**Kick-off: work-class underwater ROV**

Our offshore crews hire remotely operated vehicles for inspection, valve work and recovery. Hired vehicles arrive late and we cannot repair them ourselves. We will build our own work-class ROV, 20 a year, and maintain it from our own workshops. It is a premium product: a lost day offshore costs more than a better part.

**Where it works**
- Seawater to 3000 m, at 2 °C; on deck, up to 30 °C.
- Launched in a cage. Manipulators aside, the vehicle may be 3.9 m long, 1.8 m wide and 2.2 m high.
- At most 5.5 t in air.
- Lifted by one point on top, at 3 g, with the line up to 10 degrees off plumb. It must hang within 3 degrees of level.

**What it must do**
- Push 7.5 kN ahead, sideways or upward, one direction at a time.
- Work with one dexterous arm: 65 kg at 1.8 m from its slewing axis.
- Hold on with a second, simpler arm: 100 kg at 1.2 m from its slewing axis.
- Grip 19 mm ROV handles to ISO 13628-8.
- Take on 300 kg (weight in water) of tools or samples without a change to its buoyancy.
- Carry sonar, cameras, lamps, a Doppler log and a positioning beacon.

**What it must fit**
- The ship supplies 3.3 kV and 170 kW in all.
- The existing tether is 23 mm in diameter, with power cores, optical fibres and an aramid braid. It leaves at the stern.
- Our spare manipulators bolt down through four 13 mm holes on a 165 mm square. Both arms must use that pattern.

**When things go wrong**
- If power or telemetry is lost, the arms must stay where they are.
- A flooded instrument lead must not cut telemetry.

Processes and suppliers are open.

The designer's answer:

## What 3000 m and a 3 g lift ask for

Sea pressure is 1025 × 9.81 × 3000 = 30 MPa. Every hollow must flood, be filled with oil at sea pressure, or be a true pressure vessel.

I expect about 4.7 t with all ballast aboard, against a design mass of 4.0 t. I size the lift on the higher figure: 3 × 4.7 t × 9.81 = 138 kN, which at 10 degrees is 136 kN up and 24 kN sideways.

## Choices that set the layout

| Question | Taken | Rejected, and why |
|---|---|---|
| Power | Two electric pumps, hydraulic thrusters and arms | Electric thrusters waste less, but need eight 20 kW drives in pressure housings, and the arms still want a pump |
| Level thrust | Four thrusters at 45 degrees | Two lengthwise and two crosswise give 2 × 3.1 = 6.2 kN each way, short of 7.5 |
| Vertical thrust | Four in wells through the float, canted 20 degrees | Upright wells blow onto the aft valve packs on the deck; the cant costs 6% of thrust |
| Motor cases | Oil-filled | With air inside, the 18.8 mm wall would see 301 MPa at the bore, above the 276 MPa yield of 6061-T6 |
| Float | Four bonded blocks | One block hides four canted bores a metre deep; parting at the well axes opens them as troughs |

The float is on top and the machinery on a deck below, which keeps the vehicle upright. About 3.5 m³ of syntactic foam at 460 kg/m³ lifts 3.5 × (1025 − 460) = 2.0 t. It should crush at 45 MPa. Four M20 rods hold it down, at about 5 kN each.

## Lifting past the foam

A 127 mm stainless box, 12.7 mm thick, passes through a pocket in the float. Two 36 mm pins tie it to solid beams in the frame. The eye is 1013 mm above the upper pin. There the section modulus is 155 cm³ athwartships and 200 cm³ fore and aft. A side pull toward a corner of the box bends it both ways at once, 24 kN / √2 × 1013 mm × (1/155 cm³ + 1/200 cm³) = 197 MPa, and the direct pull adds 136 kN / 4890 mm² = 28 MPa. The total of 225 MPa is above the 205 MPa or so at which annealed 316 yields. That will not do above a working deck, so the bar, its cap and the eye welded to that are of duplex 2205, which yields at about 450 MPa, twice the stress, but costs more and needs its own weld procedure.

The frame is welded 6061 box, mostly 76.2 mm with 12.7 mm walls that also take M8 and M10 threads. Steel of that section would weigh three times as much.

## Pumps and thrusters

Each pump gives 200 litres a minute at 207 bar, or 69 kW. Its shaft needs 115 cc × 207 bar / 2π = 379 N m before losses; the motor gives 440.

A thruster's 35 cc motor gives 110 N m; the 300 mm propeller takes about 100 at 1900 rpm. I estimate 3.1 kN from each level thruster and 2.5 kN from each canted one. The aluminium spider that carries the thrust sees 3.1 kN × 169 mm / (90 × 38.1² / 6) = 24 MPa at the nozzle's screw hole.

One thruster takes 35 cc × 1900 = 67 litres a minute. A pump feeds the four on its own side, so it runs three at full speed, not four. Full thrust is available in one direction at a time, as asked.

## Arms from one cylinder family

A 45 mm bore pushes 32.9 kN and, with a 22.2 mm rod, pulls 24.9 kN. Strokes are 100, 160 and 300 mm. The longest is 740 mm between pins when out; a bare rod of that length would buckle at 41 kN.

Needs below include the arm's own weight in air, an estimate.

| Axis | Needs, kN m | Has, kN m |
|---|---|---|
| Slew, vehicle listing 10 degrees | 0.3 | 0.68 at worst, pulling |
| Shoulder, level / 30 degrees down | 1.57 / 1.36 | 2.81 / 1.78 |
| Elbow, straight | 0.78 | 24.9 kN × 54 mm = 1.34 |
| Forearm swivel, wrist bent | 0.30 | 0.34 |
| Wrist pitch, ends of travel | 0.30 | 24.9 kN × 27.2 mm = 0.68 |
| Grabber lift, level / 30 degrees down | 1.4 / 1.25 | 2.81 / 1.78 |

The 16 mm cylinder pins are in double shear: 32.9 kN / (2 × 201 mm²) = 82 MPa. The swivel has the least in hand. It is a bought helical screw set between two tapered roller bearings. An orbital motor with 290 N m turns each wrist, and a 25 mm ram shuts the jaw. The grabber telescopes by 300 mm in place of an elbow.

The bought pan and tilt head gives 30 N m. A 3.5 kg camera mounted 50 mm off its axis needs under 2.

## Dry electronics and compensated oil

Fibre multiplexer, gyro and 24 V supply need air. Their two tubes are 266.7 mm outside and 203.2 mm inside; hoop stress at the bore is 2 × 30.2 × 133.35² / (133.35² − 101.6²) = 144 MPa.

Motors, transformer, valve packs and junction boxes are filled with oil. Six spring-loaded compensators each give 1.3 litres and take 0.9. The transformer's 17 litres shrink by 3.9% from 30 °C on deck to 2 °C at 3000 m, or 0.66 litres of the 1.3.

## How 20 a year are made

No piece repays a mould or die at this volume.

| Pieces | Material | Process and what it asks |
|---|---|---|
| Float blocks | Syntactic foam | Routed; wells open at the joints |
| Frame | 6061-T6 | Sawn and drilled in jigs, MIG-welded; drain and vent holes |
| Deck; bow bar, hold-down plates | 6061-T6 | Plasma cut; laser cut |
| Fenders, runners, top rails | HDPE | Sawn or routed; fender screws sunk, rails tapped |
| Lift bar; pins | Duplex 2205; 316 | Sawn, turned, welded |
| Nozzles; pods; propeller shafts | Acetal; 6061-T6; 316 | Turned |
| Cases, housings, compensator shells | 6061-T6 | Turned; seats for seals |
| Valve blocks, boxes | 6061-T6 | Milled from billet |
| Arm links | 6061-T6 | Milled or routed from plate |
| Cylinders | 316; bronze glands and pistons | Turned, ground |
| Jaw fingers | Titanium grade 2 | Milled |

Bought: pumps, frameless motors, transformer, thruster and wrist motors, propellers, valves, bearings, seals, reservoirs, filters, cameras, lamps, sonar, log and beacon.

## Leads and hoses

The tether's braid is potted in a steel cone, and its cores end in a high-voltage box. From there 3.3 kV goes to both motors and to the transformer, which makes 120 V. Control boards see 24 V only. Each outlet has a 4 A fuse and its own data pair; the multiplexer's feed does not pass through these outlets.

Two hoses run from a valve to each thruster and cylinder. The grabber's wrist hoses hang in a loop that pays out as the boom extends.

## Building and reaching it

1. Weld the frame and bolt on both arms.
2. Fit power units, electronics tubes, lift bar and corner thrusters, then transformer, compensators, boxes, valve packs and lead.
3. Lower and bond the float blocks. Drop the vertical thrusters down their wells and clamp the top rails.
4. Add fenders, camera head and bow bar.

Vertical thrusters come out upward with the float in place, once the top rails above them are off. Electronics sit on trays fixed to their end caps, but the lift bar stands close behind the caps, so a tray cannot be drawn with its housing in place. For our workshops' sake each housing must move at least 17 mm outboard, and a clear way aft be worked out, before release.

## Against the brief

The model that follows still has no brakes on the wrists; that must be put right before I release it.

| Target | Verdict |
|---|---|
| 3000 m | To be tested; housings at 144 MPa against 276, foam 45 against 30 |
| 3.9 × 1.8 × 2.2 m | Met: 3.49 (over the sonar cage and the tether's bend limiter) × 1.61 × 1.97 m |
| 5.5 t | To be weighed; estimate 4.7 t |
| Lift at 3 g | To be tested; lift bar 225 MPa against about 450, frame welds still to be checked |
| Level within 3 degrees | To be tested; seen from above, the eye is 8 mm from the estimated mass centre |
| 7.5 kN each way | To be tested; estimates at most 8.8 kN level, if reverse thrust equals ahead, and 9.4 kN up |
| 65 kg at 1.8 m | Torque met on every axis as drawn, at 1.98 m, with the load's centre in the grip; forearm swivel still to be checked with the wrist brake's length and weight |
| 100 kg at 1.2 m | Torque met, at 1.37 m, with the load's centre in the grip |
| 19 mm handles, 165 mm bolt square | Met: jaw vees cut for 19.05 mm bar; four 13 mm holes on 165 mm in both arms' feet |
| Instruments; 23 mm tether | Met: sonar, three cameras, three lamps, log and beacon; the tether leaves astern through a 25 mm bore |
| 300 kg in water | To be tested; if the vehicle floats with all its lead aboard, as estimated, 16 ingots × 22.7 kg = 363 kg can come off |
| 170 kW | To be tested; about 168 kW at full load with pumps at 90% and motors at 92%, but without the tether's loss. That has to be worked out from its resistance, which I need from you; if the total passes 170, the pumps' flow must be capped |
| Arms stay put | Not met as drawn; valves centre and lock, but the wrist motors leak and may creep. Each wrist needs a spring-applied brake, released by oil from a line that drains when the wrist's valve centres; its torque has to be worked out, and so has the forearm swivel's load, which grows if the wrist gets longer |
| Flooded lead | To be tested; fused outlets |
| Cost | Not costed |

Of these weak spots I accept the second and fourth; the others stay open:
- Ahead or sideways, two of the four level thrusters run in reverse. The target then needs 2.2 kN from each of those, still to be worked out for this nozzle; if they give less, nozzle or propeller must change.
- Losing a pump loses one side's thrusters and one arm.
- The stern camera shares an outlet with the starboard thruster valves, so its flooded lead could stop them. It needs its own fuse in the instrument box.
- The jaws have no position sensor.

design.py (build123d, millimetres) builds the pieces and their assembly, and ends with product, the parts list, where each made piece names the folder of its shop programs. Its other words: bodies: what moves as one, the first standing still; joins: how the copies of a body hold; joints: a tree, each at 0 in the pose drawn; stops: copies that meet at the end of a range; loops: pins that close a linkage; couples: gears, screws, belts and cables; cables: drawn only; order: each copy with the way it comes from, and how far; show: about six seconds of the product at work; yearly: how many are made in a year; spec: the ratings, loads, sizes and flows of such a product; drives: what moves each axis; tools: tool points with their payload; balances: it walks, flies, swims or balances. Part 1 of 6:

FILE: design.py
"""Work-class hydraulic ROV for 3000 m. The bow is toward -y, port is +x, and y = 0 at the float's nose."""

from math import acos, atan2, ceil, cos, degrees, dist, hypot, radians, sin, sqrt, tan

from build123d import *


# Stock
TUBE, SMALL_TUBE, SILL_H, BOOM_WALL = 76.2, 50.8, 101.6, 6.35
WALL = 12.7  # the welded frame bears a lift at 3 g, and takes M8 and M10 threads
SHEET, THIN_PLATE, PLATE, DECK_T, PAD_T, SLAB = 3.04, 6.35, 9.53, 25.4, 31.75, 25.4
CLEAR = {3: 3.2, 4: 4.5, 6: 6.6, 8: 9, 10: 11, 12: 13.5, 16: 18, 20: 22}
TIGHT, JOURNAL, SHRINK = 0.015, 0.005, 0.04  # interference a side: bearing housings, bearing journals, cores in their case
PITCH = {3: 0.5, 4: 0.7, 6: 1, 8: 1.25, 10: 1.5, 12: 1.75, 16: 2, 20: 2.5}
FINE, BROACH_STOCK = 1.5, 0.5
OIL_PORT, OIL_PORT_PITCH, OIL_PORT_DEPTH = 8, 1, 10  # the arms' ports are ISO 9974-1 M8 x 1, sealed on a flat face
CORD, GROOVE_W, GROOVE_DEPTH = 3, 4, 2.4  # O-rings, squeezed 20%
LEAD_IN = 20  # degrees: each seal that holds 207 bar meets its bore or rod on such a cone
DOWEL_D, DOWEL_L, DOWEL_IN = 8, 14, 6

# Float
HALF_W, STERN_Y, FLOAT_Z, TOP_Z = 780, 3100, 940, 1880
NOSE_Z, SLOPE_Y, CHIN_Z, CHIN_Y = 1660, 520, 1290, 370
CREST_R, EDGE_R, ARCH_EDGE_R = 30, 22, 12
WELL_YS, WELL_X, WELL_R, WELL_CANT = (1050, 2320), 410, 198, 20  # throat of the wells
SEAM_Y = sum(WELL_YS) / 2
MOUTH_X, MOUTH_R, MOUTH_DEPTH = 420, 240, 80
ARCH_HALF, ARCH_TOP, ARCH_TIP_R, ARCH_DEPTH = 235, 1550, 100, 190
CHASE_X, CHASE_DEPTH = (175, 330), 55  # room for thruster mast and hoses
TIE_X, TIE_SLOT = 45, 24
TUNNEL_X, TUNNEL_H, BERTH_HALF, BERTH_L = (125, 230), 140, 180, 340  # two hose ways and the stern camera's berth under the float
NICHE_HALF, NICHE_DEPTH, NICHE_TOP = 70, 110, 1540  # behind the bow camera
SIDE_HOLE_Z, SIDE_HOLE_D, SIDE_HOLE_DEPTH = 1245, 70, 50
SCORE_Z, SCORE_W, SCORE_DEPTH = 1240, 12, 6
NOSE_SLOT_XS, NOSE_SLOT_Y, NOSE_SLOT_L = (485, 565), 450, 80
SEAT_Z, SEAT_HALF, SEAT_Y, SEAT_R = 1690, 165, 295, 45
BEACON_D, BEACON_HEAD, BEACON_BELOW, BEACON_SCREW = 76, 60, 420, 85  # its head stands clear of the float and below the rails
BEACON_Y, NOTCH_HALF, NOTCH_DEPTH, NOTCH_Z = STERN_Y - 75, 50, 120, 1410

# Frame
FRONT_Y, SIDE_X, INNER_X = 245, HALF_W - TUBE / 2, HALF_W - TUBE
SILL_L, SILL_Y, SILL_Z = STERN_Y - FRONT_Y, (STERN_Y + FRONT_Y) / 2, SLAB + SILL_H / 2
SILL_TOP = SLAB + SILL_H
DECK_Z, DECK_HALF = SILL_TOP + DECK_T, 690
BEAM_Z, BEAM_UNDER = FLOAT_Z - TUBE / 2, FLOAT_Z - TUBE
POST_H = BEAM_UNDER - SILL_TOP
WELL_BAY = 550
STATIONS = [y + s * WELL_BAY / 2 for y in WELL_YS for s in (-1, 1)] + [STERN_Y - TUBE / 2]
FORE_RAIL = (CHIN_Y - TUBE, STATIONS[0] - TUBE / 2)
MID_RAIL = (STATIONS[1] + TUBE / 2, STATIONS[2] - TUBE / 2)
AFT_RAIL = (STATIONS[3] + TUBE / 2, STATIONS[4] - TUBE / 2)
CHIN_RAIL, CHIN_BEAM_Y = (-110, CHIN_Y), 20
CHIN_POST_H = CHIN_Z - TUBE - FLOAT_Z
RAKE, RAKE_FOOT_Y, STANCHION_YS = 10, 350, (1800, 2810)
POST_YS = [STATIONS[k] for k in (1, 2, 4)]  # the corner thrusters blow out under the other two beams
GUSSET_W, GUSSET_H, GUSSET_HOLE = 80, 160, 18
FLOOD_D, VENT_DROP = 13, 20  # every tube drains at its foot and vents at its top, so that no air goes down with it
SILL_SCREWS, RUNNER_SCREWS, END_SCREWS = (-1300, -450, 450, 1300), (-1250, 0, 1250), (-620, 0, 620)
RAIL_SCREWS, ARCH_SCREWS = (-130, 130), (620, 740)
CHIN_SCREWS = [(-40, CHIN_Z - TUBE / 2), (300, CHIN_Z - TUBE / 2), (CHIN_Y - TUBE / 2, FLOAT_Z + 60)]
BAFFLE_W, BAFFLE_Z, BAFFLE_T, BAFFLE_SCREWS = 270, (225, 855), 12.7, (300, 780)
SIDE_PLATE_Y, SIDE_PLATE_Z, SIDE_PLATE_SCREW_Z = (360, 960), (135, 325), 230
ANODE_Z = 620
LIFT_Y = 1625  # near the centre of mass, so that it hangs within 1.5 degrees of level
LIFT_TUBE, LIFT_TOP, LIFT_PIN_D, LIFT_ROOM, LIFT_ROOF = 127, 1790, 36, 10, 1850
LIFT_T, LIFT_W, LIFT_EYE_Z, LIFT_EYE_D = 31.75, 100, 1915, 50
LIFT_BEAM_X = LIFT_TUBE / 2 + 0.5 + TUBE / 2
DECK_HOLE, DECK_PITCH = 50, 150

# Top rails
RAIL_T, RAIL_H, RAIL_HALF, RAIL_SCREW_X = 50.8, 80, 335, 250
FRONT_BAR_Y, CROSS_RAIL_YS = 650, (780, 1315, 2590)
FRONT_BAYS, FRONT_EYE_X, FRONT_EYE_D = ((15, 160), (172, 278)), 302, 22
GUIDE_X, GUIDE_L, GUIDE_H, GUIDE_SCREW = 110, 470, 63.5, 170
WING_X, WING_SCREWS = (140, 300), (170, 240)
BOW_RAIL_Y, BOW_RAIL_R, BOW_RAIL_SWEEP, BOW_RAIL_SCREW = 1840, 440, 46, 35
BOW_RIBS, RIB_R, CROSS_EYE = (-17, 0, 17), 6, (295, 30)

# Bow bar, lamps, cameras, sonar
BAR_TOP, BAR_BACK, BAR_END_Y, BAR_FRONT, BAR_KNEE_X = 1635, -4, -120, -230, 510
BAR_H, BAR_FLOOR = BAR_TOP - CHIN_Z, CHIN_Z + PLATE
BAR_WEBS, BAR_WINDOWS, BAR_WINDOW_H = (235, 475), [(0, 380), (-362, 155), (362, 155)], 235
BAR_BOLT_YS = (-35, -85)
BAR_SCREWS = [(s * x, z) for s in (-1, 1) for x, z in ((260, 0), (445, 145), (445, -145))]
WING_L = hypot(HALF_W - BAR_KNEE_X, BAR_END_Y - BAR_FRONT)
WING_SWEEP = degrees(atan2(BAR_END_Y - BAR_FRONT, HALF_W - BAR_KNEE_X))
STRIP_H, STRIP_SCREW = 44.45, 105
LAMP_X, LAMP_Y, LAMP_RISE, LAMP_W, LAMP_H, LAMP_D, LAMP_FOOT = 610, -85, 125, 200, 150, 90, 50
SONAR_AT, SONAR_BORE, SONAR_SCREWS = (-355, -135), 92, [(-74, 0), (74, 0)]
CAGE_R, CAGE_H, CAGE_BAR = 130, 235, 19.05
FLASHER_Y, GUARD_X, GUARD_YS, GUARD_H, GUARD_ROD, GUARD_LEAN, GUARD_BASE = 170, 135, (95, 270), 225, 12.7, 45, 12.7
GUARD_SCREWS = [(-85, 185), (85, 185)]
CAMERA_D, CAMERA_L, CAMERA_SEAT, CAMERA_STAND = 101.6, 240, 65, 160
TILT_DROP, HEAD_R, HEAD_HALF, HEAD_ARM, HEAD_SCREW, SADDLE_SCREW = 200, 55, 65, 80, 70, 38
CAMERA_PAN, CAMERA_TILT, HEAD_SHIFTS, STERN_CAMERA_SHIFT = -15, 55, (50, 0), -60

# Cradles and straps
STRAP_T, STRAP_R, STRAP_DROP, STRAP_SCREW, STRAP_FOOT, STRAP_GAP = 5, 10, 30, 28, 44, 1
MOTOR_STRAP_W = 76.2
CRADLE_TOP = -(STRAP_DROP + STRAP_T / 2 + STRAP_GAP)

# Thrusters: z along the shaft, from the propeller toward the motor
PROP_D, PROP_PITCH, HUB_HALF = 300, 300, 38
NOZZLE_R, NOZZLE_BORE_R, NOZZLE_HALF, NOZZLE_SCREW_R = 180, 153, 90, 169
NOZZLE_BAND, NOZZLE_STEP = 50, 2.5
SPIDER_T, SPIDER_NECK, FOOT_W = 38.1, 48, 100
SPIDER_TOP = NOZZLE_HALF + SPIDER_T
POD_R, POD_FLANGE_R, POD_NOSE, POD_TOP, POD_BLEED_Z = 42, 68, 40, 148, 80
MOTOR_PILOT, MOTOR_PILOT_L, POD_SCREW, MOTOR_SHAFT_L = 80, 9, 54.5, 43  # ISO 3019-2 flange 80 A2
MOTOR_SPLINE = (18, 22.5, 25)  # teeth, minor and major diameter of DIN 5480 25 x 1.25
PROP_BEARING, CUP_BEARING, SHAFT_SEAL = (25, 52, 15), (35, 62, 14), (25, 40, 7)  # bore, outside, width
POD_CLIP, POD_CLIP_Z = (42.5, 1.85, 3.9, 5.8), 44  # DIN 472 40: its groove's diameter and width, and the depth of ring and lugs
POD_BEARINGS = (55, POD_TOP - MOTOR_PILOT_L - CUP_BEARING[2])
SHAFT_END_D, PROP_KEY, PROP_KEY_Z, WASHER_T = 20, (6, 6, 63, 3.5), 1, 3  # a key's width, height, length and depth in its shaft
MOTOR_FLANGE, MOTOR_TOP, MOTOR_PORT_Z = 15, 293, 248
FOOT_BOLTS, FOOT_END, PAD_R, MAST_R = [(x, y) for x in (199, 233) for y in (-30, 30)], 249, (183, 298), 250
PAD_Z = NOZZLE_HALF - PAD_T
CORNER_X, CORNER_YS, CORNER_Z, POST_TIE_L, POST_TIE_T = 460, (450, 2795), 735, 180, 19.05
CORNER_POST_TOP = BEAM_UNDER - POST_TIE_T
LIFT_THRUSTER_Z = 1580
LIFT_THRUSTER_X = WELL_X + (TOP_Z - LIFT_THRUSTER_Z) * tan(radians(WELL_CANT))
MAST_X = LIFT_THRUSTER_X - MAST_R * cos(radians(WELL_CANT)) - PAD_Z * sin(radians(WELL_CANT))
MAST_H = LIFT_THRUSTER_Z - MAST_R * sin(radians(WELL_CANT)) + PAD_Z * cos(radians(WELL_CANT)) - FLOAT_Z

# Power units and transformer
CASE_D, CASE_BORE, CASE_SEAT, CASE_HALF, CASE_SCREW_R, CASE_RISE, CASE_CRADLE = 355.6, 318, 320, 260, 169, 205, 170
SHIELD_T, SHIELD_SPIGOT, SHIELD_PORT, SHIELD_VENT, PENETRATOR = 30, 20, 125, 145, 32
JOURNAL_Z, CORE_HALF, MOTOR_SHAFT_END = CASE_HALF - SHIELD_SPIGOT, 150, CASE_HALF + 15
PUMP_PILOT, PUMP_PILOT_L, PUMP_BOLTS, PUMP_SHAFT_L = 127, 12.5, 114.5, 56  # SAE J744 C four-bolt flange
PUMP_SPLINE = (14, 27.5, 31.75)  # teeth, minor and major diameter of SAE C 12/24
PUMP_SOCKET = MOTOR_SHAFT_END + PUMP_SHAFT_L + 1 - CASE_HALF - SHIELD_T
PUMP_FLANGE, PUMP_L, PUMP_BLOCK, PUMP_OUTLET, PUMP_DRAIN = 20, 270, (100, 42), 75, (0, 76, 45)
CORE_LOCK = (0, CASE_D / 2, 50)  # a sealed screw pegs the core, as the case grows off it when warm
COIL_D, COIL_L, COIL_TUBE, COIL_PILOT, COIL_DOWEL, COIL_DISC_T, COIL_STUD_L = 298, 115, 70, 5, 22, 19.05, 510
COIL_ENDS = (-JOURNAL_Z - COIL_PILOT, 1.5 * COIL_L + 25)
POWER_X, TRANSFORMER_Y = 250, 2875

# Electronics housings
CAN_D, CAN_BORE, CAN_SEAT, CAN_HALF, CAN_SCREW_R, CAN_DROP, CAN_X, CAN_Y = 266.7, 203.2, 205, 340, 120, 160, 180, 1080
CAP_T, CAP_SPIGOT, CAP_GROOVES, CAP_PORT_R = 30, 30, (8, 19), 72
TRAY_W, TRAY_L, TRAY_Y, TRAY_LIP, TRAY_SCREWS = 180, 600, -40, 20, [(-30, 0), (30, 0)]
TRAY_LIP_W, TRAY_FLANGE, TRAY_NOTCH, TRAY_DISC_T = 156, 25, 15, 12
TRAY_WAY, TRAY_BOARD, TRAY_UNITS, UNIT_SCREW = 35, 120, (215, 275, 392, 525), 45
CONTROL_BOARD, DRIVER_BOARD, BOARD_T, BOARD_INSET, SPACER_H = (160, 100), (150, 80), 1.6, 5, 10
OUTLET_PLUGS = [(22 * (k - 2.5), -41) for k in range(6)]
SUPPLY_PLUG, CHANNEL_PLUG, GAUGE_PLUG, MULTIPLEXER_PLUG = (-56, 41), (14, 43), (42, 41), (60, 41)

# Valve packs and junction boxes
PACK, BOX, LID_PITCH = (320, 200, 204), (240, 160, 90), 76
PACK_FLOOR, BOX_FLOOR, BOX_WALL, BOX_EAR, EAR_T, LID_T, LID_FRAME_T, GASKET_T = 140, 18, 18, 28, 64, 12, 4.76, 2
VALVE_XS, VALVE_YS = [(k - 3.5) * 33 for k in range(8)], (-60, -32)
VALVE_SPOTS = [(x, VALVE_YS[k % 2]) for k, x in enumerate(VALVE_XS)]  # staggered, so that a socket 44 across fits over each
CAVITY_THREAD, CAVITY_PITCH, CAVITY_THREAD_L, CAVITY_CONE, CAVITY_NOSE = 27, 2, 14, 30, (16, 104)
CAVITY_STEPS = [(25, 29), (23, 50), (21, 71), (19, 82)]  # diameter and depth
WINDOW_D, SERVICE_ZS, GALLERY_D, PACK_GALLERIES = 12.5, (76, 118), 32, [(-46, 40), (12, 97)]  # return and pressure, as y and z
PORT_FLANGE, PORT_FLANGE_T, ELBOW_REACH, ELBOW_RISE = (58.7, 30.2), 16, 70, 80  # bolts of ISO 6162-1 DN 32
PACK_BOLTS, PACK_FILL_Y = (200, 160), 60
PACK_BOARD_Y, PACK_PLUG_Z, BOX_PLUG_Z, BOX_PLUG_XS, TERMINAL_SCREW = 37, 176, 55, (-70, 0, 70), 80
SPARE_VALVES = [(5, 6, 7), (7,), (1, 3, 4, 6), (1, 3, 4, 6)]  # for tools, counted from the bow
FINE_VALVES = [(4,), (2, 4), (), ()]  # for the jaws and the swivel
FORE_PACK, AFT_PACK = (570, 745), (570, 2320)
BOX_SPOTS = [(0, 760), (-540, 2750), (540, 2750)]

# Compensators, reservoirs, filters, lead and instruments on the deck
COMP_R, COMP_D, COMP_TUBE, COMP_BORE, COMP_SCREW_R, COMP_GUIDE, COMP_GUIDE_L = 107, 168, 156, 158.75, 98, 16.5, 30
COMP_BASE, COMP_LIP, COMP_FLANGE, COMP_ROOF, COMP_PORT, COMP_PISTON_R, COMP_SKIRT = 20, 6, 16, 16, 45, 74, 75
COMP_GIVE, COMP_TAKE, MAGNET = 70, 50, (20, 3)
MEMBRANE, BEAD_H, BEAD_SEAT, COMP_PILOT = 1, 5, (83.5, 89.5), 3
COMP_ROD_END = COMP_TAKE + 10
COMP_STOP = COMP_ROD_END + COMP_GIVE  # the cap on the guide rod lands here, and cages the spring
COMP_SEAT = COMP_STOP + COMP_GUIDE_L + COMP_TAKE
COMP_SPRING = dict(wire=8, outer=100, active_coils=10, free_length=340, fitted_length=COMP_SEAT - COMP_BASE)
COMP_SPOTS = [(s * 585, SEAM_Y + k * 222) for s in (-1, 1) for k in (-1, 0, 1)]
RESERVOIR_SPOTS, RESERVOIR_D, RESERVOIR_H, RESERVOIR_SCREW = [(-195, 2320), (195, 2320)], 366, 467, 198
FILTER_D, FILTER_H, FOOT_SCREW, FOOT_T = 105, 320, 68, 16
FILTER_SPOTS = [(s * x, y) for s in (-1, 1) for x, y in ((625, 1180), (300, 780))]  # pressure and return
LOG_SPOT, LOG_D, LOG_SCREW = (0, 1080), 170, 105
LEAD, LEAD_ROD, LEAD_ROD_L = (300, 100, 75), 100, 350
LEAD_STACKS, LEAD_LAYERS = [(0, 480), (0, 370), (-510, 3040), (510, 3040)], (4, 3, 4, 4)
LEVELLING_LEAD = (0, 2590)  # the sixteenth ingot lies aft, and brings the centre of mass under that of buoyancy
TETHER_Z, TETHER_D, SOCKET_D, SOCKET_SCREW_R = 770, 23, 60, 46
BAG_AT, BAG_R, BAG_SCREWS = (-240, -20), 140, [(-280, 350), (-200, 350)]
HEM_R, HEM_T, HEM_SCREW_R = 176, 4, 166

# Arms: each link has x along it and y along its pivot
ARM_X, ARM_Y, GRABBER_Z = 560, 190, 455
LINK_W, LINK_GAP, TONGUE_W, SLOT_W, EYE_W, CROSS_TUBE = 101.6, 76.2, 75.6, 24.6, 24, 75.4
PIVOT_D, ANCHOR_D, BUSH_D, BUSH_L, ANCHOR_BUSH_D, LINK_END_R, LOBE_R = 25, 16, 32, 25, 20, 40, 20
PIN_CAP_T, DOWEL_GRIP = 6, 0.03  # dowel holes are reamed that much under
TURRET_L, UPPER_L, FORE_L = 150, 800, 605
ARM_FOOT, ARM_BOLTS, ARM_FOOT_X = 197, 165, -228  # the class's arm foot: 197 square, four 13 holes on 165
SHORT_STROKE, LONG_STROKE, BOOM_STROKE, DEAD_LENGTH = 100, 160, 300, 140
SHORT_REACH, LONG_REACH, ANCHOR_DROP = 291, 378, 22
YAW_LEVER, SHOULDER_LEVER, ELBOW_LEVER, WRIST_LEVER = (55, 95), (90, -62), (90, 148), (55, 135)
ELBOW_NECK, WRIST_NECK, FLANGE_T = 91, 72, 12
UPPER_SCREWS = [(110, 36), (220, 43), (330, 50)]
CYL_D, CYL_BORE, ROD_D, ROD_BORE, GLAND_THREAD = 57.15, 45, 22.225, 6.35, 50
GLAND_BORE, GLAND_RECESS, GLAND_SEAL, PISTON_GROOVE = 47, 12, 17, (34, 4.2)  # the piston's groove is to ISO 7425-1
BOSS_D, BOSS_L, BOSS_SEAT = 15.875, 11, CYL_D / 2 - 2
PIPE_D, PIPE_WALL, PIPE_ANGLE, PIPE_END = 6.35, 1.5, 45, -42
PROBE_LEAD = 25  # where the lead of the position probe leaves the cap, potted
CYL_START, PISTON_Z, PISTON_L, CYL_END, GLAND_IN, GLAND_COLLAR, EYE_SHANK, ROD_END, ROD_THREAD = 30, 50, 22, 98, 21.5, 7, 34, 18, 20
ROLL_D, ROLL_BORE, ROLL_SHAFT, ROLL_SCREW_R, ROLL_SPIGOT, ROLL_PILOT, ROLL_FLAT, PORT_ROW = 114, 75, 45, 47, 4.5, 50, 52, 15
REAR_BEARING, BEARING_W, LIP_SEAL_W, ROLL_NUT_W, CAGE_D, CAGE_ROOM = 16, 20, 8, 10, 66, 3
ROLL_THROAT, SEAL_GROOVE, SEAL_INSET = 45.3, (52.5, 3.2), 4.5
ROLL_WEB = REAR_BEARING + BEARING_W + CAGE_ROOM
SWIVEL_L, SWIVEL_BEARING, SWIVEL_ROOM, SWIVEL_PISTON_L, SWIVEL_TRAVEL = 171, 142, (57, 122), 24, 30
SLEEVE_D, SLEEVE_BORE, SLEEVE_FOOT, SLEEVE_FOOT_L, SLEEVE_THROAT, SLEEVE_PIN, SLEEVE_PIN_R = 80, 70, 76, 10, 48, (6, 16), 29.5
ROLL_GLAND, ROLL_NOSE, ROLL_THREAD, ROLL_LAND, ROLL_LAND_L, ROLL_MOUTH = 132, 4, 90, 94, 8, 156
WRIST_L, WRIST_BEARING, GALLERIES, GALLERY_GROOVE, WRIST_SOCKET = 143, 108, (50, 94), (51, 4), 26
WRIST_CLIP = (78, 2.65, 6.6, 7.8)  # DIN 472 75
ORBIT_L, ORBIT_PAD, STAR_D, STAR_W, STAR_Z, STAR_OFFSET = 50, 62, 72, 16, 16, 2.5
SWIVEL_FACE, WRIST_FACE = (length + 1 + FLANGE_T for length in (SWIVEL_L, WRIST_L))
FLANGE_SCREWS = [(x, y) for x in (-22, 22) for y in (-42, 42)]
FORE_START = ELBOW_NECK + SWIVEL_FACE
JAW_PIVOT, JAW_HORN, JAW_PIN_X, JAW_LINK, JAW_GRIP, JAW_TIP, JAW_SWING = (16, 86), (40, 15), 52, 48, 146, 186, 42
CHEEK_R, SLIPPER_T, SLIPPER_TOP, CROSSHEAD_R, CROSSHEAD_TOP = 14, 11, 29, 9, 17
JAW_PAD_W, JAW_PAD_Z, JAW_VEE, JAW_ROOT_R, STEM_SLOT = 88.9, 30, 80, 6, 21
JAW_BITE = 0.5  # each finger stands that far off the middle when it presses on a handle
JAW_SHUT = -degrees(JAW_BITE / (JAW_TIP - JAW_PIVOT[1]))
JAW_T, JAW_GAP, PALM_W, FINGER_PIN_D, JAW_PIN_D = 38, 38.6, 70, 12, 10
RAM_D, RAM_MOUTH, RAM_ROD, RAM_THREAD, RAM_L, RAM_GROOVE, RAM_SEAL_Z, HANDLE_D = 25, 26, 16, 12, 131, (17.5, 3.2), 8, 19.05
BOOM_Z, BOOM_X, SLIDER_X, BOOM_ANCHOR, STRIP_T, STRIP_SCREWS = 100, (40, 550), (121, 560), 65, 6, (160, 515)
NOSE_SCREW, NOSE_PIN_X = 19, BOOM_ANCHOR + DEAD_LENGTH + BOOM_STROKE
STAND_TUBE, STAND_H = 152.4, GRABBER_Z - LINK_W / 2 - SLAB - DECK_Z
BOTTLE_D, BOTTLE_SPOTS, RACK_HALF = 95, [(-105, 185), (0, 122), (100, 60)], 70

ARM_YAW, ARM_SHOULDER, ARM_ELBOW, ARM_SWIVEL, ARM_WRIST, ARM_ROLL, ARM_JAW = 0, 88, -104, -10, -72, -30, 0
GRAB_SWING, GRAB_LIFT, GRAB_OUT, GRAB_ROLL, GRAB_JAW = 44, -6, 5, 70, 22

# Materials and finishes; pins, rods and propeller shafts are of strain-hardened 316 bar, 450 N/mm2 at yield
AL, AL_SHEET, STEEL, BRONZE, POM = "aluminium 6061-T6", "aluminium 5052-H32", "stainless steel 316", "phosphor bronze", "acetal (POM)"
SPRING_STEEL = "stainless spring steel 301"
DUPLEX = "stainless steel 2205"  # 450 N/mm2 at yield, welded or not
PALE, BRIGHT, DARK, BLACK, YELLOW = "aluminium", "stainless steel", "#33383b paint", "black plastic", "#d9cf35 paint"
WHITE, BLUE, RUBBER, ANODISED, SILVER = "#c5d0cc plastic", "#6f8fd0 plastic", "black rubber", "#33383b anodised", "#c9cbcf paint"

UP, DOWN, PORT, STARBOARD, AFT, FORE = (0, 0, 1), (0, 0, -1), (1, 0, 0), (-1, 0, 0), (0, 1, 0), (0, -1, 0)
PX, NX, PY, NY = PORT, STARBOARD, AFT, FORE
SIDES = (-1, 1)
CUT, BASE = Mode.SUBTRACT, (Align.CENTER, Align.CENTER, Align.MIN)
PIECES = {}


# ---------------------------------------------------------------- Parts list and common features


def listed(name, entry):
    PIECES[name] = entry
    return lambda function: function


def made(name, material, finish, **more):
    return listed(name, {"folder": name.lower().replace(" ", "_").replace("-", "_"), "material": material, "finish": finish, **more})


def bought(name, what, finish, grams=None, **more):
    return listed(name, {"bought": what, "finish": finish, **({"grams": grams} if grams else {}), **more})


def male(d, z0, z1, pitch=None):
    return {"male": True, "d": d, "pitch": pitch or PITCH[d], "from": [0, 0, z0], "to": [0, 0, z1]}


def female(d, start, into, depth, pitch=None):
    return {"male": False, "d": d, "pitch": pitch or PITCH[d], "from": list(start), "to": [a + b * depth for a, b in zip(start, into)]}


def polar(r, angle):
    return r * cos(radians(angle)), r * sin(radians(angle))


def circle_of(r, count, start=0):
    return [polar(r, start + 360 * k / count) for k in range(count)]


def corners(w, h, x=0, y=0):
    return [(x + i * w / 2, y + j * h / 2) for i in SIDES for j in SIDES]


def level(points, z):
    return [(x, y, z) for x, y in points]


def outline(*points):
    """Sketch of a polygon; a third number rounds that corner."""
    with BuildSketch(mode=Mode.PRIVATE) as sketch:
        Polygon(*[p[:2] for p in points], align=None)
        for x, y, r in (p for p in points if len(p) == 3):
            fillet(sketch.vertices().sort_by_distance((x, y, 0))[0], r)
    return sketch.sketch


def oblong(x0, x1, y0, y1, r):
    return outline((x0, y0, r), (x1, y0, r), (x1, y1, r), (x0, y1, r))


def mirrored(*half):
    """Sketch of a polygon that is symmetric about x = 0, from its right half."""
    return outline(*half, *[(-p[0], *p[1:]) for p in reversed(half)])


def lobes(*circles):
    """Sketch that runs anticlockwise round circles (x, y, r) like a belt; r = 0 is a corner and r < 0 a hollow."""
    runs = []
    for (x0, y0, r0), (x1, y1, r1) in zip(circles, circles[1:] + circles[:1]):
        out = atan2(y1 - y0, x1 - x0) - acos((r0 - r1) / hypot(x1 - x0, y1 - y0))
        runs.append((Vector(x0 + r0 * cos(out), y0 + r0 * sin(out)), Vector(x1 + r1 * cos(out), y1 + r1 * sin(out))))
    with BuildSketch(mode=Mode.PRIVATE) as sketch:
        with BuildLine():
            for (a, b), (c, _) in zip(runs, runs[1:] + runs[:1]):
                Line(a, b)
                if (c - b).length > 1e-6:
                    TangentArc(b, c, tangent=b - a)
        make_face()
    return sketch.sketch


def prism(sketch, axis, start, end, mode=Mode.ADD):
    """Extrudes a sketch along x (drawn in y, z), y (in x, z) or z (in x, y)."""
    plane, way = {"x": (Plane.YZ.offset(start), PX), "y": (Plane.XZ.offset(-start), PY), "z": (Plane.XY.offset(start), UP)}[axis]
    extrude(plane * sketch, amount=end - start, dir=way, mode=mode)


def turned(*profile, mode=Mode.ADD):
    """Revolves a profile of (radius, z) about z; a third number chamfers that corner."""
    points = []
    for before, (r, z, *edge), after in zip(profile[-1:] + profile[:-1], profile, profile[1:] + profile[:1]):
        ends = [(p[0] - r, p[1] - z) for p in (before, after)]
        points += [(r + edge[0] * a / hypot(a, b), z + edge[0] * b / hypot(a, b)) for a, b in ends] if edge else [(r, z)]
    revolve(Plane.XZ * outline(*points), Axis.Z, mode=mode)


def ring(bore, d, z0, z1, mode=Mode.ADD):
    turned((bore / 2, z0), (d / 2, z0), (d / 2, z1), (bore / 2, z1), mode=mode)


def seal_groove(bore, z):
    """Groove for an O-ring that seals in that bore."""
    ring(bore - 2 * GROOVE_DEPTH, bore + 1, z - GROOVE_W / 2, z + GROOVE_W / 2, CUT)


def bore_groove(spigot, z):
    """Groove for an O-ring that seals on that spigot."""
    ring(spigot - 1, spigot + 2 * GROOVE_DEPTH, z - GROOVE_W / 2, z + GROOVE_W / 2, CUT)


def groove(size, d, z):
    """A groove of (diameter, width) about z, in a shaft or bore of diameter d."""
    ring(*sorted((size[0], d + (1 if size[0] < d else -1))), z - size[1] / 2, z + size[1] / 2, CUT)


def ramp(rise, angle=LEAD_IN):
    """Length of a seal's lead-in cone."""
    return rise / tan(radians(angle))


def relief(d, shoulder, way, pitch=None):
    """Undercut where a thread runs up to a shoulder."""
    pitch = pitch or PITCH[d]
    ring(d - 1.4 * pitch, d, shoulder, shoulder + way * 1.6 * pitch, CUT)


def block(x0, x1, y0, y1, z0, z1, mode=Mode.ADD):
    with Locations(((x0 + x1) / 2, (y0 + y1) / 2, (z0 + z1) / 2)):
        Box(abs(x1 - x0), abs(y1 - y0), abs(z1 - z0), mode=mode)


def bosses(d, length, points, way=UP, mode=Mode.ADD):
    with Locations(*[Plane(origin=p, z_dir=way).location for p in points]):
        Cylinder(d / 2, length, align=BASE, mode=mode)


def holes(d, depth, points, way=DOWN):
    bosses(d, depth, points, way, CUT)


def dowel_holes(d, depth, points, way=DOWN):
    """Reamed under size, down to the drill's point."""
    holes(d - DOWEL_GRIP, depth, points, way)
    with Locations(*[Plane(origin=p, z_dir=way).offset(depth).location for p in points]):
        Cone(d / 2 - 0.1, 0, 0.3 * d, align=BASE, mode=CUT)


def sunk_holes(depth, points, way=DOWN):
    """Clearance holes for ISO 10642 M8."""
    holes(CLEAR[8], depth, points, way)
    with Locations(*[Plane(origin=p, z_dir=way).location for p in points]):
        Cone(9, CLEAR[8] / 2, 9 - CLEAR[8] / 2, align=BASE, mode=CUT)


def box_tube(axis, start, end, w=TUBE, h=TUBE, wall=WALL):
    with BuildSketch(mode=Mode.PRIVATE) as section:
        Rectangle(w, h)
        Rectangle(w - 2 * wall, h - 2 * wall, mode=CUT)
    prism(section.sketch, axis, start, end)


def plain_ring(bore, d, width):
    with BuildPart() as part:
        ring(bore, d, 0, width)
    return part.part


def squeezed_ring(bore, d, width):
    """A seal about z = 0, drawn into the two faces that it presses on."""
    with BuildPart() as part:
        ring(bore - 0.6, d + 0.6, -width / 2, width / 2)
    return part.part


def circlip(d, slot, depth, lug):
    """A DIN 472 ring as it sits in its groove, below z = 0; it tapers to half its depth at the lugs."""
    thick, lugs = slot - 0.1, [(*polar((d - lug) / 2 - 0.2, s * 22), 0) for s in SIDES]
    with BuildPart() as part:
        bosses(d, thick, [(0, 0, 0)], DOWN)
        holes(d - 1.5 * depth, thick, [(depth / 4, 0, 0)])
        prism(outline((0, 0), polar(d, -22), polar(d, 22)), "z", -thick, 0, CUT)
        bosses(lug, thick, lugs, DOWN)
        holes(2.5, thick, lugs)
    return part.part


def spline_points(teeth, minor, major, play=0):
    """Corners of a 30 degree spline; its involute flanks are drawn straight"""
    pitch_r, points = (minor + major) / 4, []
    for k in range(teeth):
        for s, r in ((-1, minor / 2), (-1, major / 2), (1, major / 2), (1, minor / 2)):
            r -= 10 * play
            half = 90 / teeth - degrees(((r - pitch_r) * tan(radians(30)) + play) / r)
            points.append(polar(r, 360 * k / teeth + s * half))
    return points


def splined_shaft(spline, z0, z1):
    prism(outline(*spline_points(*spline, play=0.02)), "z", z0, z1)


def splined_socket(spline, mouth, depth, way=DOWN):
    """Broached in a shaft's end, with room for the chips behind it."""
    holes(spline[1] - BROACH_STOCK, depth + 8, [(0, 0, mouth)], way)
    prism(outline(*spline_points(*spline)), "z", *sorted((mouth, mouth + way[2] * depth)), CUT)


def key_shape(key, shaft, z, mode=Mode.ADD):
    """A DIN 6885 A key, or its seat, on the +x side of a shaft."""
    width, height, length, depth = key
    reach, floor = (length - width) / 2, shaft / 2 - depth
    prism(lobes((0, z - reach, width / 2), (0, z + reach, width / 2)), "x", floor, floor + height, mode)


# ---------------------------------------------------------------- Float
# The foam is syntactic, glass spheres in epoxy under a sprayed skin: 460 kg/m3, 1.6 t, crushing at 45 MPa against 30 at depth; listed by its family

FLOAT_PROFILE = [(STERN_Y, FLOAT_Z), (STERN_Y, TOP_Z, CREST_R), (SLOPE_Y, TOP_Z, CREST_R), (0, NOSE_Z, CREST_R), (0, FLOAT_Z)]
NOSE_SLOPE = degrees(atan2(TOP_Z - NOSE_Z, SLOPE_Y))
NOSE_SLOTS = [Location((x, NOSE_SLOT_Y, NOSE_Z + NOSE_SLOT_Y * tan(radians(NOSE_SLOPE))), (NOSE_SLOPE, 0, 0)) for x in NOSE_SLOT_XS]
LIFT_REACH = SEAM_Y - LIFT_Y + LIFT_TUBE / 2 + LIFT_ROOM
BEACON_SCREWS = [(s * BEACON_SCREW, BEACON_Y) for s in SIDES]


def arch(y):
    """Sketch in y, z of the arch where a well breaks out of the side: two flanks and a round tip."""
    rise, inset = ARCH_TOP - ARCH_TIP_R - FLOAT_Z, ARCH_HALF - ARCH_TIP_R
    across, up = polar(ARCH_TIP_R, 2 * degrees(atan2(inset, rise)))
    with BuildSketch(mode=Mode.PRIVATE) as sketch:
        with BuildLine():
            for s in SIDES:
                TangentArc((y + s * ARCH_HALF, FLOAT_Z), (y + s * across, FLOAT_Z + rise + up), tangent=(0, 1))
            ThreePointArc((y - across, FLOAT_Z + rise + up), (y, ARCH_TOP), (y + across, FLOAT_Z + rise + up))
            Line((y - ARCH_HALF, FLOAT_Z), (y + ARCH_HALF, FLOAT_Z))
        make_face()
    return sketch.sketch


def camera_berth():
    return oblong(-BERTH_HALF, BERTH_HALF, STERN_Y - BERTH_L, STERN_Y + BERTH_L, SEAT_R)


def lift_pocket():
    """Sketch in x, z of the room round the lift bar, which bends 6 mm at most and never leans on the foam."""
    return oblong(-LIFT_TUBE / 2 - LIFT_ROOM, LIFT_TUBE / 2 + LIFT_ROOM, 0, LIFT_ROOF, SEAT_R)


def lift_slot():
    """Sketch of the slot that the lift eye stands out of."""
    return oblong(-LIFT_T / 2 - LIFT_ROOM, LIFT_T / 2 + LIFT_ROOM, SEAM_Y - LIFT_REACH, SEAM_Y + LIFT_REACH, 12)


def float_block(y0, y1, well_y):
    with BuildPart() as part:
        prism(outline(*FLOAT_PROFILE), "x", -HALF_W, HALF_W)
        fillet([e for e in part.edges() if abs(e.center().X) > HALF_W - 1 and e.center().Z > FLOAT_Z + 1], EDGE_R)
        for s in SIDES:
            prism(arch(well_y), "x", s * HALF_W, s * (HALF_W - ARCH_DEPTH), CUT)
        fillet([e for e in part.edges().filter_by(GeomType.CIRCLE) if abs(e.center().X) > HALF_W - 1 and e.center().Z < ARCH_TOP + 1], ARCH_EDGE_R)
        block(-2 * HALF_W, 2 * HALF_W, y0, y1, 0, 2 * TOP_Z, Mode.INTERSECT)
        block(-HALF_W, HALF_W, 0, CHIN_Y, FLOAT_Z, CHIN_Z, CUT)
        prism(camera_berth(), "z", FLOAT_Z, FLOAT_Z + TUNNEL_H, CUT)
        for s in SIDES:
            with Locations(Location((s * WELL_X, well_y, TOP_Z), (0, -s * WELL_CANT, 0))):
                Cylinder(WELL_R, 2 * TOP_Z, mode=CUT)
            block(s * TUNNEL_X[0], s * TUNNEL_X[1], WELL_YS[0], STERN_Y, FLOAT_Z, FLOAT_Z + TUNNEL_H, CUT)
            holes(2 * MOUTH_R, MOUTH_DEPTH, [(s * MOUTH_X, well_y, TOP_Z)])
            block(s * CHASE_X[0], s * CHASE_X[1], well_y - CHASE_DEPTH, well_y + CHASE_DEPTH, FLOAT_Z, TOP_Z, CUT)
            block(s * TIE_X - TIE_SLOT / 2, s * TIE_X + TIE_SLOT / 2, well_y - TIE_SLOT / 2, well_y + TIE_SLOT / 2, FLOAT_Z, TOP_Z, CUT)
            holes(SIDE_HOLE_D, SIDE_HOLE_DEPTH, [(s * HALF_W, SEAM_Y, SIDE_HOLE_Z)], (-s, 0, 0))
            block(s * HALF_W, s * (HALF_W - SCORE_DEPTH), WELL_YS[1], STERN_Y, SCORE_Z - SCORE_W / 2, SCORE_Z + SCORE_W / 2, CUT)
        block(-HALF_W, HALF_W, SEAM_Y - SCORE_W / 2, SEAM_Y + SCORE_W / 2, TOP_Z - SCORE_DEPTH, TOP_Z, CUT)
        prism(lift_pocket(), "y", SEAM_Y - LIFT_REACH, SEAM_Y + LIFT_REACH, CUT)
        prism(lift_slot(), "z", LIFT_TOP, TOP_Z, CUT)
        prism(oblong(-NOTCH_HALF, NOTCH_HALF, NOTCH_Z, 2 * TOP_Z, SEAT_R), "y", STERN_Y - NOTCH_DEPTH, STERN_Y, CUT)
        prism(oblong(-SEAT_HALF, SEAT_HALF, -SEAT_Y, SEAT_Y, SEAT_R), "z", SEAT_Z, TOP_Z, CUT)
        holes(20, 40, level(GUARD_SCREWS, SEAT_Z) + level(BEACON_SCREWS, TOP_Z))
        prism(oblong(-NICHE_HALF, NICHE_HALF, FLOAT_Z, NICHE_TOP, SEAT_R), "y", 0, NICHE_DEPTH, CUT)
        with BuildSketch(*NOSE_SLOTS):
            SlotOverall(NOSE_SLOT_L, SCORE_W, rotation=90)
        extrude(amount=SCORE_DEPTH, both=True, mode=CUT)
    return part.part


@made("Fore float", "foam", YELLOW)
def make_fore_float():
    return float_block(-1, WELL_YS[0], WELL_YS[0])


@made("Mid float", "foam", YELLOW)
def make_mid_float():
    return float_block(WELL_YS[0], SEAM_Y, WELL_YS[0])


@made("Aft float", "foam", YELLOW)
def make_aft_float():
    return float_block(WELL_YS[1], STERN_Y + 1, WELL_YS[1])


# ---------------------------------------------------------------- Top rails


def rail_screws(well_y):
    """Where the rails round one pair of wells are screwed to their plate."""
    across = [y for y in (FRONT_BAR_Y, *CROSS_RAIL_YS) if abs(y - well_y) < WELL_BAY]
    spots = [(RAIL_SCREW_X, y) for y in across] + [(x, well_y) for x in WING_SCREWS] + [(GUIDE_X, well_y + s * GUIDE_SCREW) for s in SIDES]
    if well_y > SEAM_Y:
        back, x = polar(BOW_RAIL_R, BOW_RAIL_SCREW)
        spots.append((x, BOW_RAIL_Y + BOW_RAIL_R - back))
    return [(s * x, y) for s in SIDES for x, y in spots]


def bowed_band():
    """Sketch of the curved rail behind the lift eye."""
    with BuildSketch(mode=Mode.PRIVATE) as sketch:
        with BuildLine(mode=Mode.PRIVATE):
            path = CenterArc((0, BOW_RAIL_Y + BOW_RAIL_R), BOW_RAIL_R, -90 - BOW_RAIL_SWEEP, 2 * BOW_RAIL_SWEEP)
        SlotArc(path.edge(), RAIL_T)
    return sketch.sketch


def hold_down_plate(well_y, y0, y1):
    with BuildPart() as part:
        block(-WING_X[0], WING_X[0], y0, y1, 0, PLATE)
        block(-WING_X[1], WING_X[1], well_y - RAIL_T / 2, well_y + RAIL_T / 2, 0, PLATE)
        for y in (FRONT_BAR_Y, *CROSS_RAIL_YS):
            if y0 <= y <= y1:
                block(-RAIL_HALF, RAIL_HALF, y - RAIL_T / 2, y + RAIL_T / 2, 0, PLATE)
        if well_y > SEAM_Y:
            prism(bowed_band(), "z", 0, PLATE)
        for a, b in ((well_y - GUIDE_L / 2, well_y - RAIL_T), (well_y + RAIL_T, well_y + GUIDE_L / 2)):
            prism(oblong(RAIL_T / 2 - GUIDE_X, GUIDE_X - RAIL_T / 2, a, b, 20), "z", 0, PLATE, CUT)
        holes(CLEAR[20], PLATE, [(s * TIE_X, well_y, PLATE) for s in SIDES])
        sunk_holes(PLATE, level(rail_screws(well_y), 0), UP)
    return part.part


@made("Fore hold-down plate", AL, ANODISED)
def make_fore_hold_down_plate():
    return hold_down_plate(WELL_YS[0], FRONT_BAR_Y, CROSS_RAIL_YS[1])


@made("Aft hold-down plate", AL, ANODISED)
def make_aft_hold_down_plate():
    return hold_down_plate(WELL_YS[1], BOW_RAIL_Y + 15, CROSS_RAIL_YS[2])


@made("Cross rail", "HDPE", WHITE)
def make_cross_rail():
    with BuildPart() as part:
        prism(mirrored((RAIL_HALF, 0), (RAIL_HALF - 25, RAIL_H, 70)), "y", -RAIL_T / 2, RAIL_T / 2)
        holes(FRONT_EYE_D, RAIL_T, [(s * CROSS_EYE[0], -RAIL_T / 2, CROSS_EYE[1]) for s in SIDES], PY)
        holes(8, 32, [(s * RAIL_SCREW_X, 0, 0) for s in SIDES], UP)
    return part.part


@made("Front rail", "HDPE", WHITE)
def make_front_rail():
    with BuildPart() as part:
        prism(mirrored((RAIL_HALF, 0), (RAIL_HALF - 15, RAIL_H, 30)), "y", -RAIL_T / 2, RAIL_T / 2)
        for x0, x1 in (bay for a, b in FRONT_BAYS for bay in ((a, b), (-b, -a))):  # four shallow bays between ribs, the middle rib the widest
            prism(oblong(x0, x1, 10, RAIL_H - 10, 12), "y", -RAIL_T / 2, 12 - RAIL_T / 2, CUT)
        holes(FRONT_EYE_D, RAIL_T, [(s * FRONT_EYE_X, -RAIL_T / 2, RAIL_H / 2) for s in SIDES], PY)
        holes(8, 32, [(s * RAIL_SCREW_X, 0, 0) for s in SIDES], UP)
    return part.part


@made("Bowed rail", "HDPE", WHITE)
def make_bowed_rail():
    """Three upright ribs stand on its face."""
    ribs = [Vector(0, BOW_RAIL_Y + BOW_RAIL_R) + polar(BOW_RAIL_R + RAIL_T / 2, angle - 90) for angle in BOW_RIBS]
    with BuildPart() as part:
        with BuildSketch() as plan:
            add(bowed_band())
            with Locations(ribs):
                Circle(RIB_R)
            fillet([v for rib in ribs for v in plan.vertices().sort_by_distance(rib + Vector(AFT))[:2]], 10)
        extrude(amount=RAIL_H)
        holes(8, 32, [(x, y, 0) for x, y in rail_screws(WELL_YS[1]) if y < STATIONS[2]], UP)
    return part.part


@made("Wing rail", "HDPE", WHITE)
def make_wing_rail():
    with BuildPart() as part:
        prism(outline((WING_X[0], 0), (WING_X[1], 0), (WING_X[1] - 45, RAIL_H, 40), (WING_X[0], RAIL_H)), "y", -RAIL_T / 2, RAIL_T / 2)
        holes(8, 32, [(x, 0, 0) for x in WING_SCREWS], UP)
    return part.part


@made("Guide rail", "HDPE", "#7d8a88 plastic")
def make_guide_rail():
    with BuildPart() as part:
        block(-RAIL_T / 2, RAIL_T / 2, -GUIDE_L / 2, GUIDE_L / 2, 0, GUIDE_H)
        holes(8, 32, [(0, s * GUIDE_SCREW, 0) for s in SIDES], UP)
    return part.part


# ---------------------------------------------------------------- Frame: MIG-welded box section


def vents(spots, way, height=TUBE, levels=(1,)):
    """Holes in the side of a level tube, just under its ceiling, where neither deck nor float covers them; level -1 is just over its floor."""
    holes(FLOOD_D, WALL, [(x, y, s * (height - FLOOD_D - 2 * WALL - 1) / 2) for x, y in spots for s in levels], way)


@made("Sill", AL, SILVER)
def make_sill():
    with BuildPart() as part:
        box_tube("y", -SILL_L / 2, SILL_L / 2, TUBE, SILL_H)
        holes(8, WALL, [(TUBE / 2, y, 0) for y in SILL_SCREWS], NX)
        holes(8, WALL, [(0, y, -SILL_H / 2) for y in RUNNER_SCREWS], UP)
        vents([(-TUBE / 2, s * (SILL_L / 2 - 2 * TUBE)) for s in SIDES], PX, SILL_H, SIDES)
    return part.part


@made("Floor beam", AL, SILVER)
def make_floor_beam():
    with BuildPart() as part:
        box_tube("x", -INNER_X, INNER_X, TUBE, SILL_H)
        holes(8, WALL, [(x, -TUBE / 2, 0) for x in END_SCREWS], PY)
        holes(10, WALL, [(INNER_X / 2, TUBE / 2, 0)], NY)
        holes(FLOOD_D, WALL, [(s * (INNER_X - TUBE), 0, -SILL_H / 2) for s in SIDES], UP)
        vents([(s * (INNER_X - TUBE / 2), TUBE / 2) for s in SIDES], NY, SILL_H)
    return part.part


@made("Top beam", AL, SILVER)
def make_top_beam():
    with BuildPart() as part:
        box_tube("x", -HALF_W, HALF_W)
        holes(8, WALL, [(x, -TUBE / 2, 0) for x in (*END_SCREWS, -ARCH_SCREWS[1], ARCH_SCREWS[1])], PY)
        holes(8, WALL, [(s * SADDLE_SCREW, 0, TUBE / 2) for s in SIDES])
        vents([(s * (INNER_X - TUBE / 2), TUBE / 2) for s in SIDES], NY, levels=SIDES)
    return part.part


def spar(length, fender=False):
    """A level member along y, about its middle."""
    with BuildPart() as part:
        box_tube("y", -length / 2, length / 2)
        holes(FLOOD_D, WALL, [(0, 0, -TUBE / 2)], UP)
        vents([(-TUBE / 2, s * (length - TUBE) / 2) for s in SIDES], PX)
        if fender:
            holes(8, WALL, [(TUBE / 2, y, 0) for y in RAIL_SCREWS], NX)
    return part.part


@made("Fore side rail", AL, SILVER)
def make_fore_side_rail():
    with BuildPart() as part:
        half = (FORE_RAIL[1] - FORE_RAIL[0]) / 2
        box_tube("y", -half, half)
        holes(8, WALL, [(TUBE / 2, y, 0) for y in RAIL_SCREWS], NX)
    return part.part


@made("Mid side rail", AL, SILVER)
def make_mid_side_rail():
    return spar(MID_RAIL[1] - MID_RAIL[0], fender=True)


@made("Aft side rail", AL, SILVER)
def make_aft_side_rail():
    return spar(AFT_RAIL[1] - AFT_RAIL[0], fender=True)


@made("Well stringer", AL, SILVER)
def make_well_stringer():
    return spar(WELL_BAY - TUBE)


@made("Tie beam", AL, SILVER)
def make_tie_beam():
    with BuildPart() as part:
        box_tube("x", TUBE / 2 - MAST_X, MAST_X - TUBE / 2)
        holes(CLEAR[20], TUBE, [(s * TIE_X, 0, TUBE / 2) for s in SIDES])
        vents([(s * (MAST_X - TUBE), TUBE / 2) for s in SIDES], NY, levels=SIDES)
    return part.part


@made("Lift beam", AL, SILVER)
def make_lift_beam():
    """Solid, so that the lift pin bears along its whole length and no sealed hollow is left for the sea to crush."""
    with BuildPart() as part:
        block(-TUBE / 2, TUBE / 2, MID_RAIL[0] - SEAM_Y, MID_RAIL[1] - SEAM_Y, -TUBE / 2, TUBE / 2)
        holes(LIFT_PIN_D, TUBE, [(TUBE / 2, LIFT_Y - SEAM_Y, 0)], NX)
    return part.part


@made("Post", AL, SILVER)
def make_post():
    with BuildPart() as part:
        box_tube("z", 0, POST_H)
        holes(8, WALL, [(0, -TUBE / 2, z - SILL_TOP) for z in BAFFLE_SCREWS], PY)
        holes(10, WALL, [(0, TUBE / 2, ANODE_Z - SILL_TOP)], NY)
        holes(FLOOD_D, WALL, [(0, TUBE / 2, z) for z in (30, POST_H - 30)], NY)
    return part.part


@made("Side plate post", AL, SILVER)
def make_side_plate_post():
    with BuildPart() as part:
        box_tube("z", 0, SIDE_PLATE_Z[1] - SILL_TOP)
        holes(8, TUBE, [(TUBE / 2, 0, SIDE_PLATE_SCREW_Z - SILL_TOP)], NX)
        holes(FLOOD_D, WALL, [(0, TUBE / 2, 30)], NY)
    return part.part

@made("Raked post", AL, SILVER)
def make_raked_post():
    slant = cos(radians(RAKE))
    with BuildPart() as part:
        box_tube("z", -TUBE, POST_H + TUBE)
        for z, keep in ((0, Keep.TOP), (POST_H / slant, Keep.BOTTOM)):
            split(bisect_by=Plane(origin=(0, 0, z), z_dir=(0, -sin(radians(RAKE)), slant)), keep=keep)
        holes(8, TUBE, [(TUBE / 2, 0, (SIDE_PLATE_SCREW_Z - SILL_TOP) / slant)], NX)
        holes(FLOOD_D, WALL, [(0, TUBE / 2, z) for z in (40, POST_H - 30)], NY)
    return part.part


def upright(height, size=TUBE):
    with BuildPart() as part:
        box_tube("z", 0, height, size, size)
        holes(FLOOD_D, WALL, [(0, size / 2, z) for z in (30, height - VENT_DROP)], NY)
    return part.part


@made("Stanchion", AL, SILVER)
def make_stanchion():
    return upright(POST_H, SMALL_TUBE)


@made("Thruster post", AL, DARK)
def make_thruster_post():
    return upright(CORNER_POST_TOP - DECK_Z)


@made("Post tie", AL, DARK)
def make_post_tie():
    """Leads a corner thruster's push from its post's head into the nearest top beam."""
    with BuildPart() as part:
        block(-TUBE / 2, TUBE / 2, -TUBE / 2, POST_TIE_L - TUBE / 2, 0, POST_TIE_T)
    return part.part


@made("Thruster mast", AL, SILVER)
def make_thruster_mast():
    with BuildPart() as part:
        box_tube("z", 0, MAST_H + TUBE)
        split(bisect_by=Plane(origin=(0, 0, MAST_H), z_dir=(-sin(radians(WELL_CANT)), 0, cos(radians(WELL_CANT)))), keep=Keep.BOTTOM)
        holes(FLOOD_D, WALL, [(0, TUBE / 2, 30)], NY)
        holes(FLOOD_D, WALL, [(TUBE / 2, 0, MAST_H - VENT_DROP / 2)], NX)
    return part.part


@made("Thruster pad", AL, DARK)
def make_thruster_pad():
    with BuildPart() as part:
        block(*PAD_R, -SILL_H / 2, SILL_H / 2, 0, PAD_T)
        holes(12, PAD_T, level(FOOT_BOLTS, PAD_T))
    return part.part


@made("Chin post", AL, SILVER)
def make_chin_post():
    with BuildPart() as part:
        box_tube("z", 0, CHIN_POST_H)
        holes(8, WALL, [(TUBE / 2, 0, CHIN_SCREWS[2][1] - FLOAT_Z)], NX)
        holes(FLOOD_D, WALL, [(-TUBE / 2, 0, z) for z in (30, CHIN_POST_H - VENT_DROP)], PX)
    return part.part


@made("Chin gusset", AL, SILVER)
def make_chin_gusset():
    """Spans the joint of side rail and chin post on their inner side."""
    with BuildPart() as part:
        prism(outline((0, 0), (GUSSET_W, 0, 10), (GUSSET_W, GUSSET_H, 10), (0, GUSSET_H)), "y", -THIN_PLATE / 2, THIN_PLATE / 2)
        holes(GUSSET_HOLE, THIN_PLATE, [(GUSSET_W / 2 + s * 15, -THIN_PLATE / 2, k * GUSSET_H / 5) for s in SIDES for k in range(1, 5)], PY)
    return part.part


@made("Chin rail", AL, SILVER)
def make_chin_rail():
    with BuildPart() as part:
        box_tube("y", *CHIN_RAIL)
        holes(8, TUBE, [(TUBE / 2, y, 0) for y, _ in CHIN_SCREWS[:2]], NX)
        holes(10, WALL, [(0, y, TUBE / 2) for y in BAR_BOLT_YS])
    return part.part


@made("Chin beam", AL, SILVER)
def make_chin_beam():
    with BuildPart() as part:
        box_tube("x", -INNER_X, INNER_X)
        holes(8, WALL, [(s * HEAD_SCREW, 0, -TUBE / 2) for s in SIDES], UP)
        holes(FLOOD_D, WALL, [(s * (INNER_X - TUBE), 0, -TUBE / 2) for s in SIDES], UP)
        vents([(s * (INNER_X - TUBE / 2), TUBE / 2) for s in SIDES], NY)
    return part.part


@made("Camera guard post", AL, SILVER)
def make_camera_guard_post():
    with BuildPart() as part:
        ring(19.05, 31.75, -280, 0)
        holes(6, 31.75 / 2, [(0, 31.75 / 2, -VENT_DROP)], NY)
    return part.part


def arm_bolts():
    return corners(ARM_BOLTS, ARM_BOLTS, ARM_FOOT_X)


def deck_place(x, y, turn=0):
    return Location((x, y, DECK_Z), (0, 0, turn))


PACK_PLACES = [deck_place(s * x, y, -s * 90) for x, y in (FORE_PACK, AFT_PACK) for s in SIDES]
BOX_PLACES = [deck_place(x, y) for x, y in BOX_SPOTS]
BOX_BOLTS = [(s * (BOX[0] + BOX_EAR + 4) / 2, BOX[1] / 4) for s in SIDES]


def on_deck(places, spots):
    return [tuple((place * Pos(x, y)).position)[:2] for place in places for x, y in spots]


def deck_taps():
    """The deck's tapped holes, by thread."""
    pairs = lambda spots, dx, dy: [(x + s * dx, y + s * dy) for x, y in spots for s in SIDES]
    return {
        8: [(x + a, y + b) for x, y in COMP_SPOTS for a, b in circle_of(COMP_SCREW_R, 4, 45)] + BAG_SCREWS,
        10: on_deck(BOX_PLACES, BOX_BOLTS) + pairs(RESERVOIR_SPOTS, 0, RESERVOIR_SCREW) + pairs(FILTER_SPOTS, 0, FOOT_SCREW) + pairs([LOG_SPOT], 0, LOG_SCREW),
        12: [(ARM_X + y, ARM_Y - x) for x, y in arm_bolts()],
        16: pairs([*LEAD_STACKS, LEVELLING_LEAD], LEAD_ROD, 0),
    }


def corner_thruster_place(side, y):
    """The motor points inboard and toward the nearer end; x points to the thruster's post."""
    end = -1 if y < SEAM_Y else 1
    return Plane(origin=(side * CORNER_X, y, CORNER_Z), x_dir=(-side, -end, 0), z_dir=(-side, end, 0)).location


THRUSTER_POSTS = [tuple((corner_thruster_place(s, y) * Pos(MAST_R + 5, 0, PAD_Z - TUBE / 2)).position)[:2] for y in CORNER_YS for s in SIDES]
STAND_AT = (-ARM_X, ARM_Y - ARM_FOOT_X)


@made("Deck", AL, DARK, threads=[female(d, (x, y, DECK_T), DOWN, DECK_T) for d, spots in deck_taps().items() for x, y in spots])
def make_deck():
    taps, pack_bolts = deck_taps(), on_deck(PACK_PLACES, corners(*PACK_BOLTS))
    solid = [(x, y, 18, 18) for spots in (*taps.values(), pack_bolts) for x, y in spots] + [(x, y, 65, 65) for x, y in THRUSTER_POSTS]
    solid += [(*STAND_AT, 90, 90), (*LOG_SPOT, 110, 110), (0, LIFT_Y, 90, 90), (ARM_X, ARM_Y - ARM_FOOT_X, 90, 90)]
    solid += [(0, SEAM_Y + s * CASE_CRADLE, 480, 45) for s in SIDES] + [(s * CASE_CRADLE, TRANSFORMER_Y, 45, 230) for s in SIDES]
    grid = [(i * DECK_PITCH, SILL_Y + (j + 0.5) * DECK_PITCH) for i in range(-4, 5) for j in range(-9, 9)]
    with BuildPart() as part:
        with BuildSketch():
            with Locations((0, SILL_Y)):
                Rectangle(2 * DECK_HALF, SILL_L)
            with Locations([(x, y) for x, y in grid if all(abs(x - a) > w + DECK_HOLE / 2 or abs(y - b) > h + DECK_HOLE / 2 for a, b, w, h in solid)]):
                RectangleRounded(DECK_HOLE, DECK_HOLE, 20, mode=CUT)
            with Locations(LOG_SPOT):
                Circle(LOG_D / 2 + 3, mode=CUT)
            with Locations((ARM_X, ARM_Y + SHORT_REACH)):  # clears the yaw anchor pin's head
                Circle(20, mode=CUT)
            with Locations((0, LIFT_Y)):
                RectangleRounded(LIFT_TUBE + LIFT_ROOM, LIFT_TUBE + LIFT_ROOM, 10, mode=CUT)
        extrude(amount=DECK_T)
        for d, spots in taps.items():
            holes(d, DECK_T, level(spots, DECK_T))
        holes(CLEAR[10], DECK_T, level(pack_bolts, DECK_T))
    return part.part


@made("Grabber stand", AL, DARK)
def make_grabber_stand():
    return upright(STAND_H, STAND_TUBE)


@made("Stand plate", AL, DARK)
def make_stand_plate():
    with BuildPart() as part:
        prism(oblong(-ARM_FOOT / 2, ARM_FOOT / 2, -ARM_FOOT / 2, ARM_FOOT / 2, 12), "z", 0, SLAB)
        holes(12, SLAB, level(corners(ARM_BOLTS, ARM_BOLTS), SLAB))
        holes(40, SLAB, [(0, SHORT_REACH + ARM_FOOT_X, SLAB)])
    return part.part
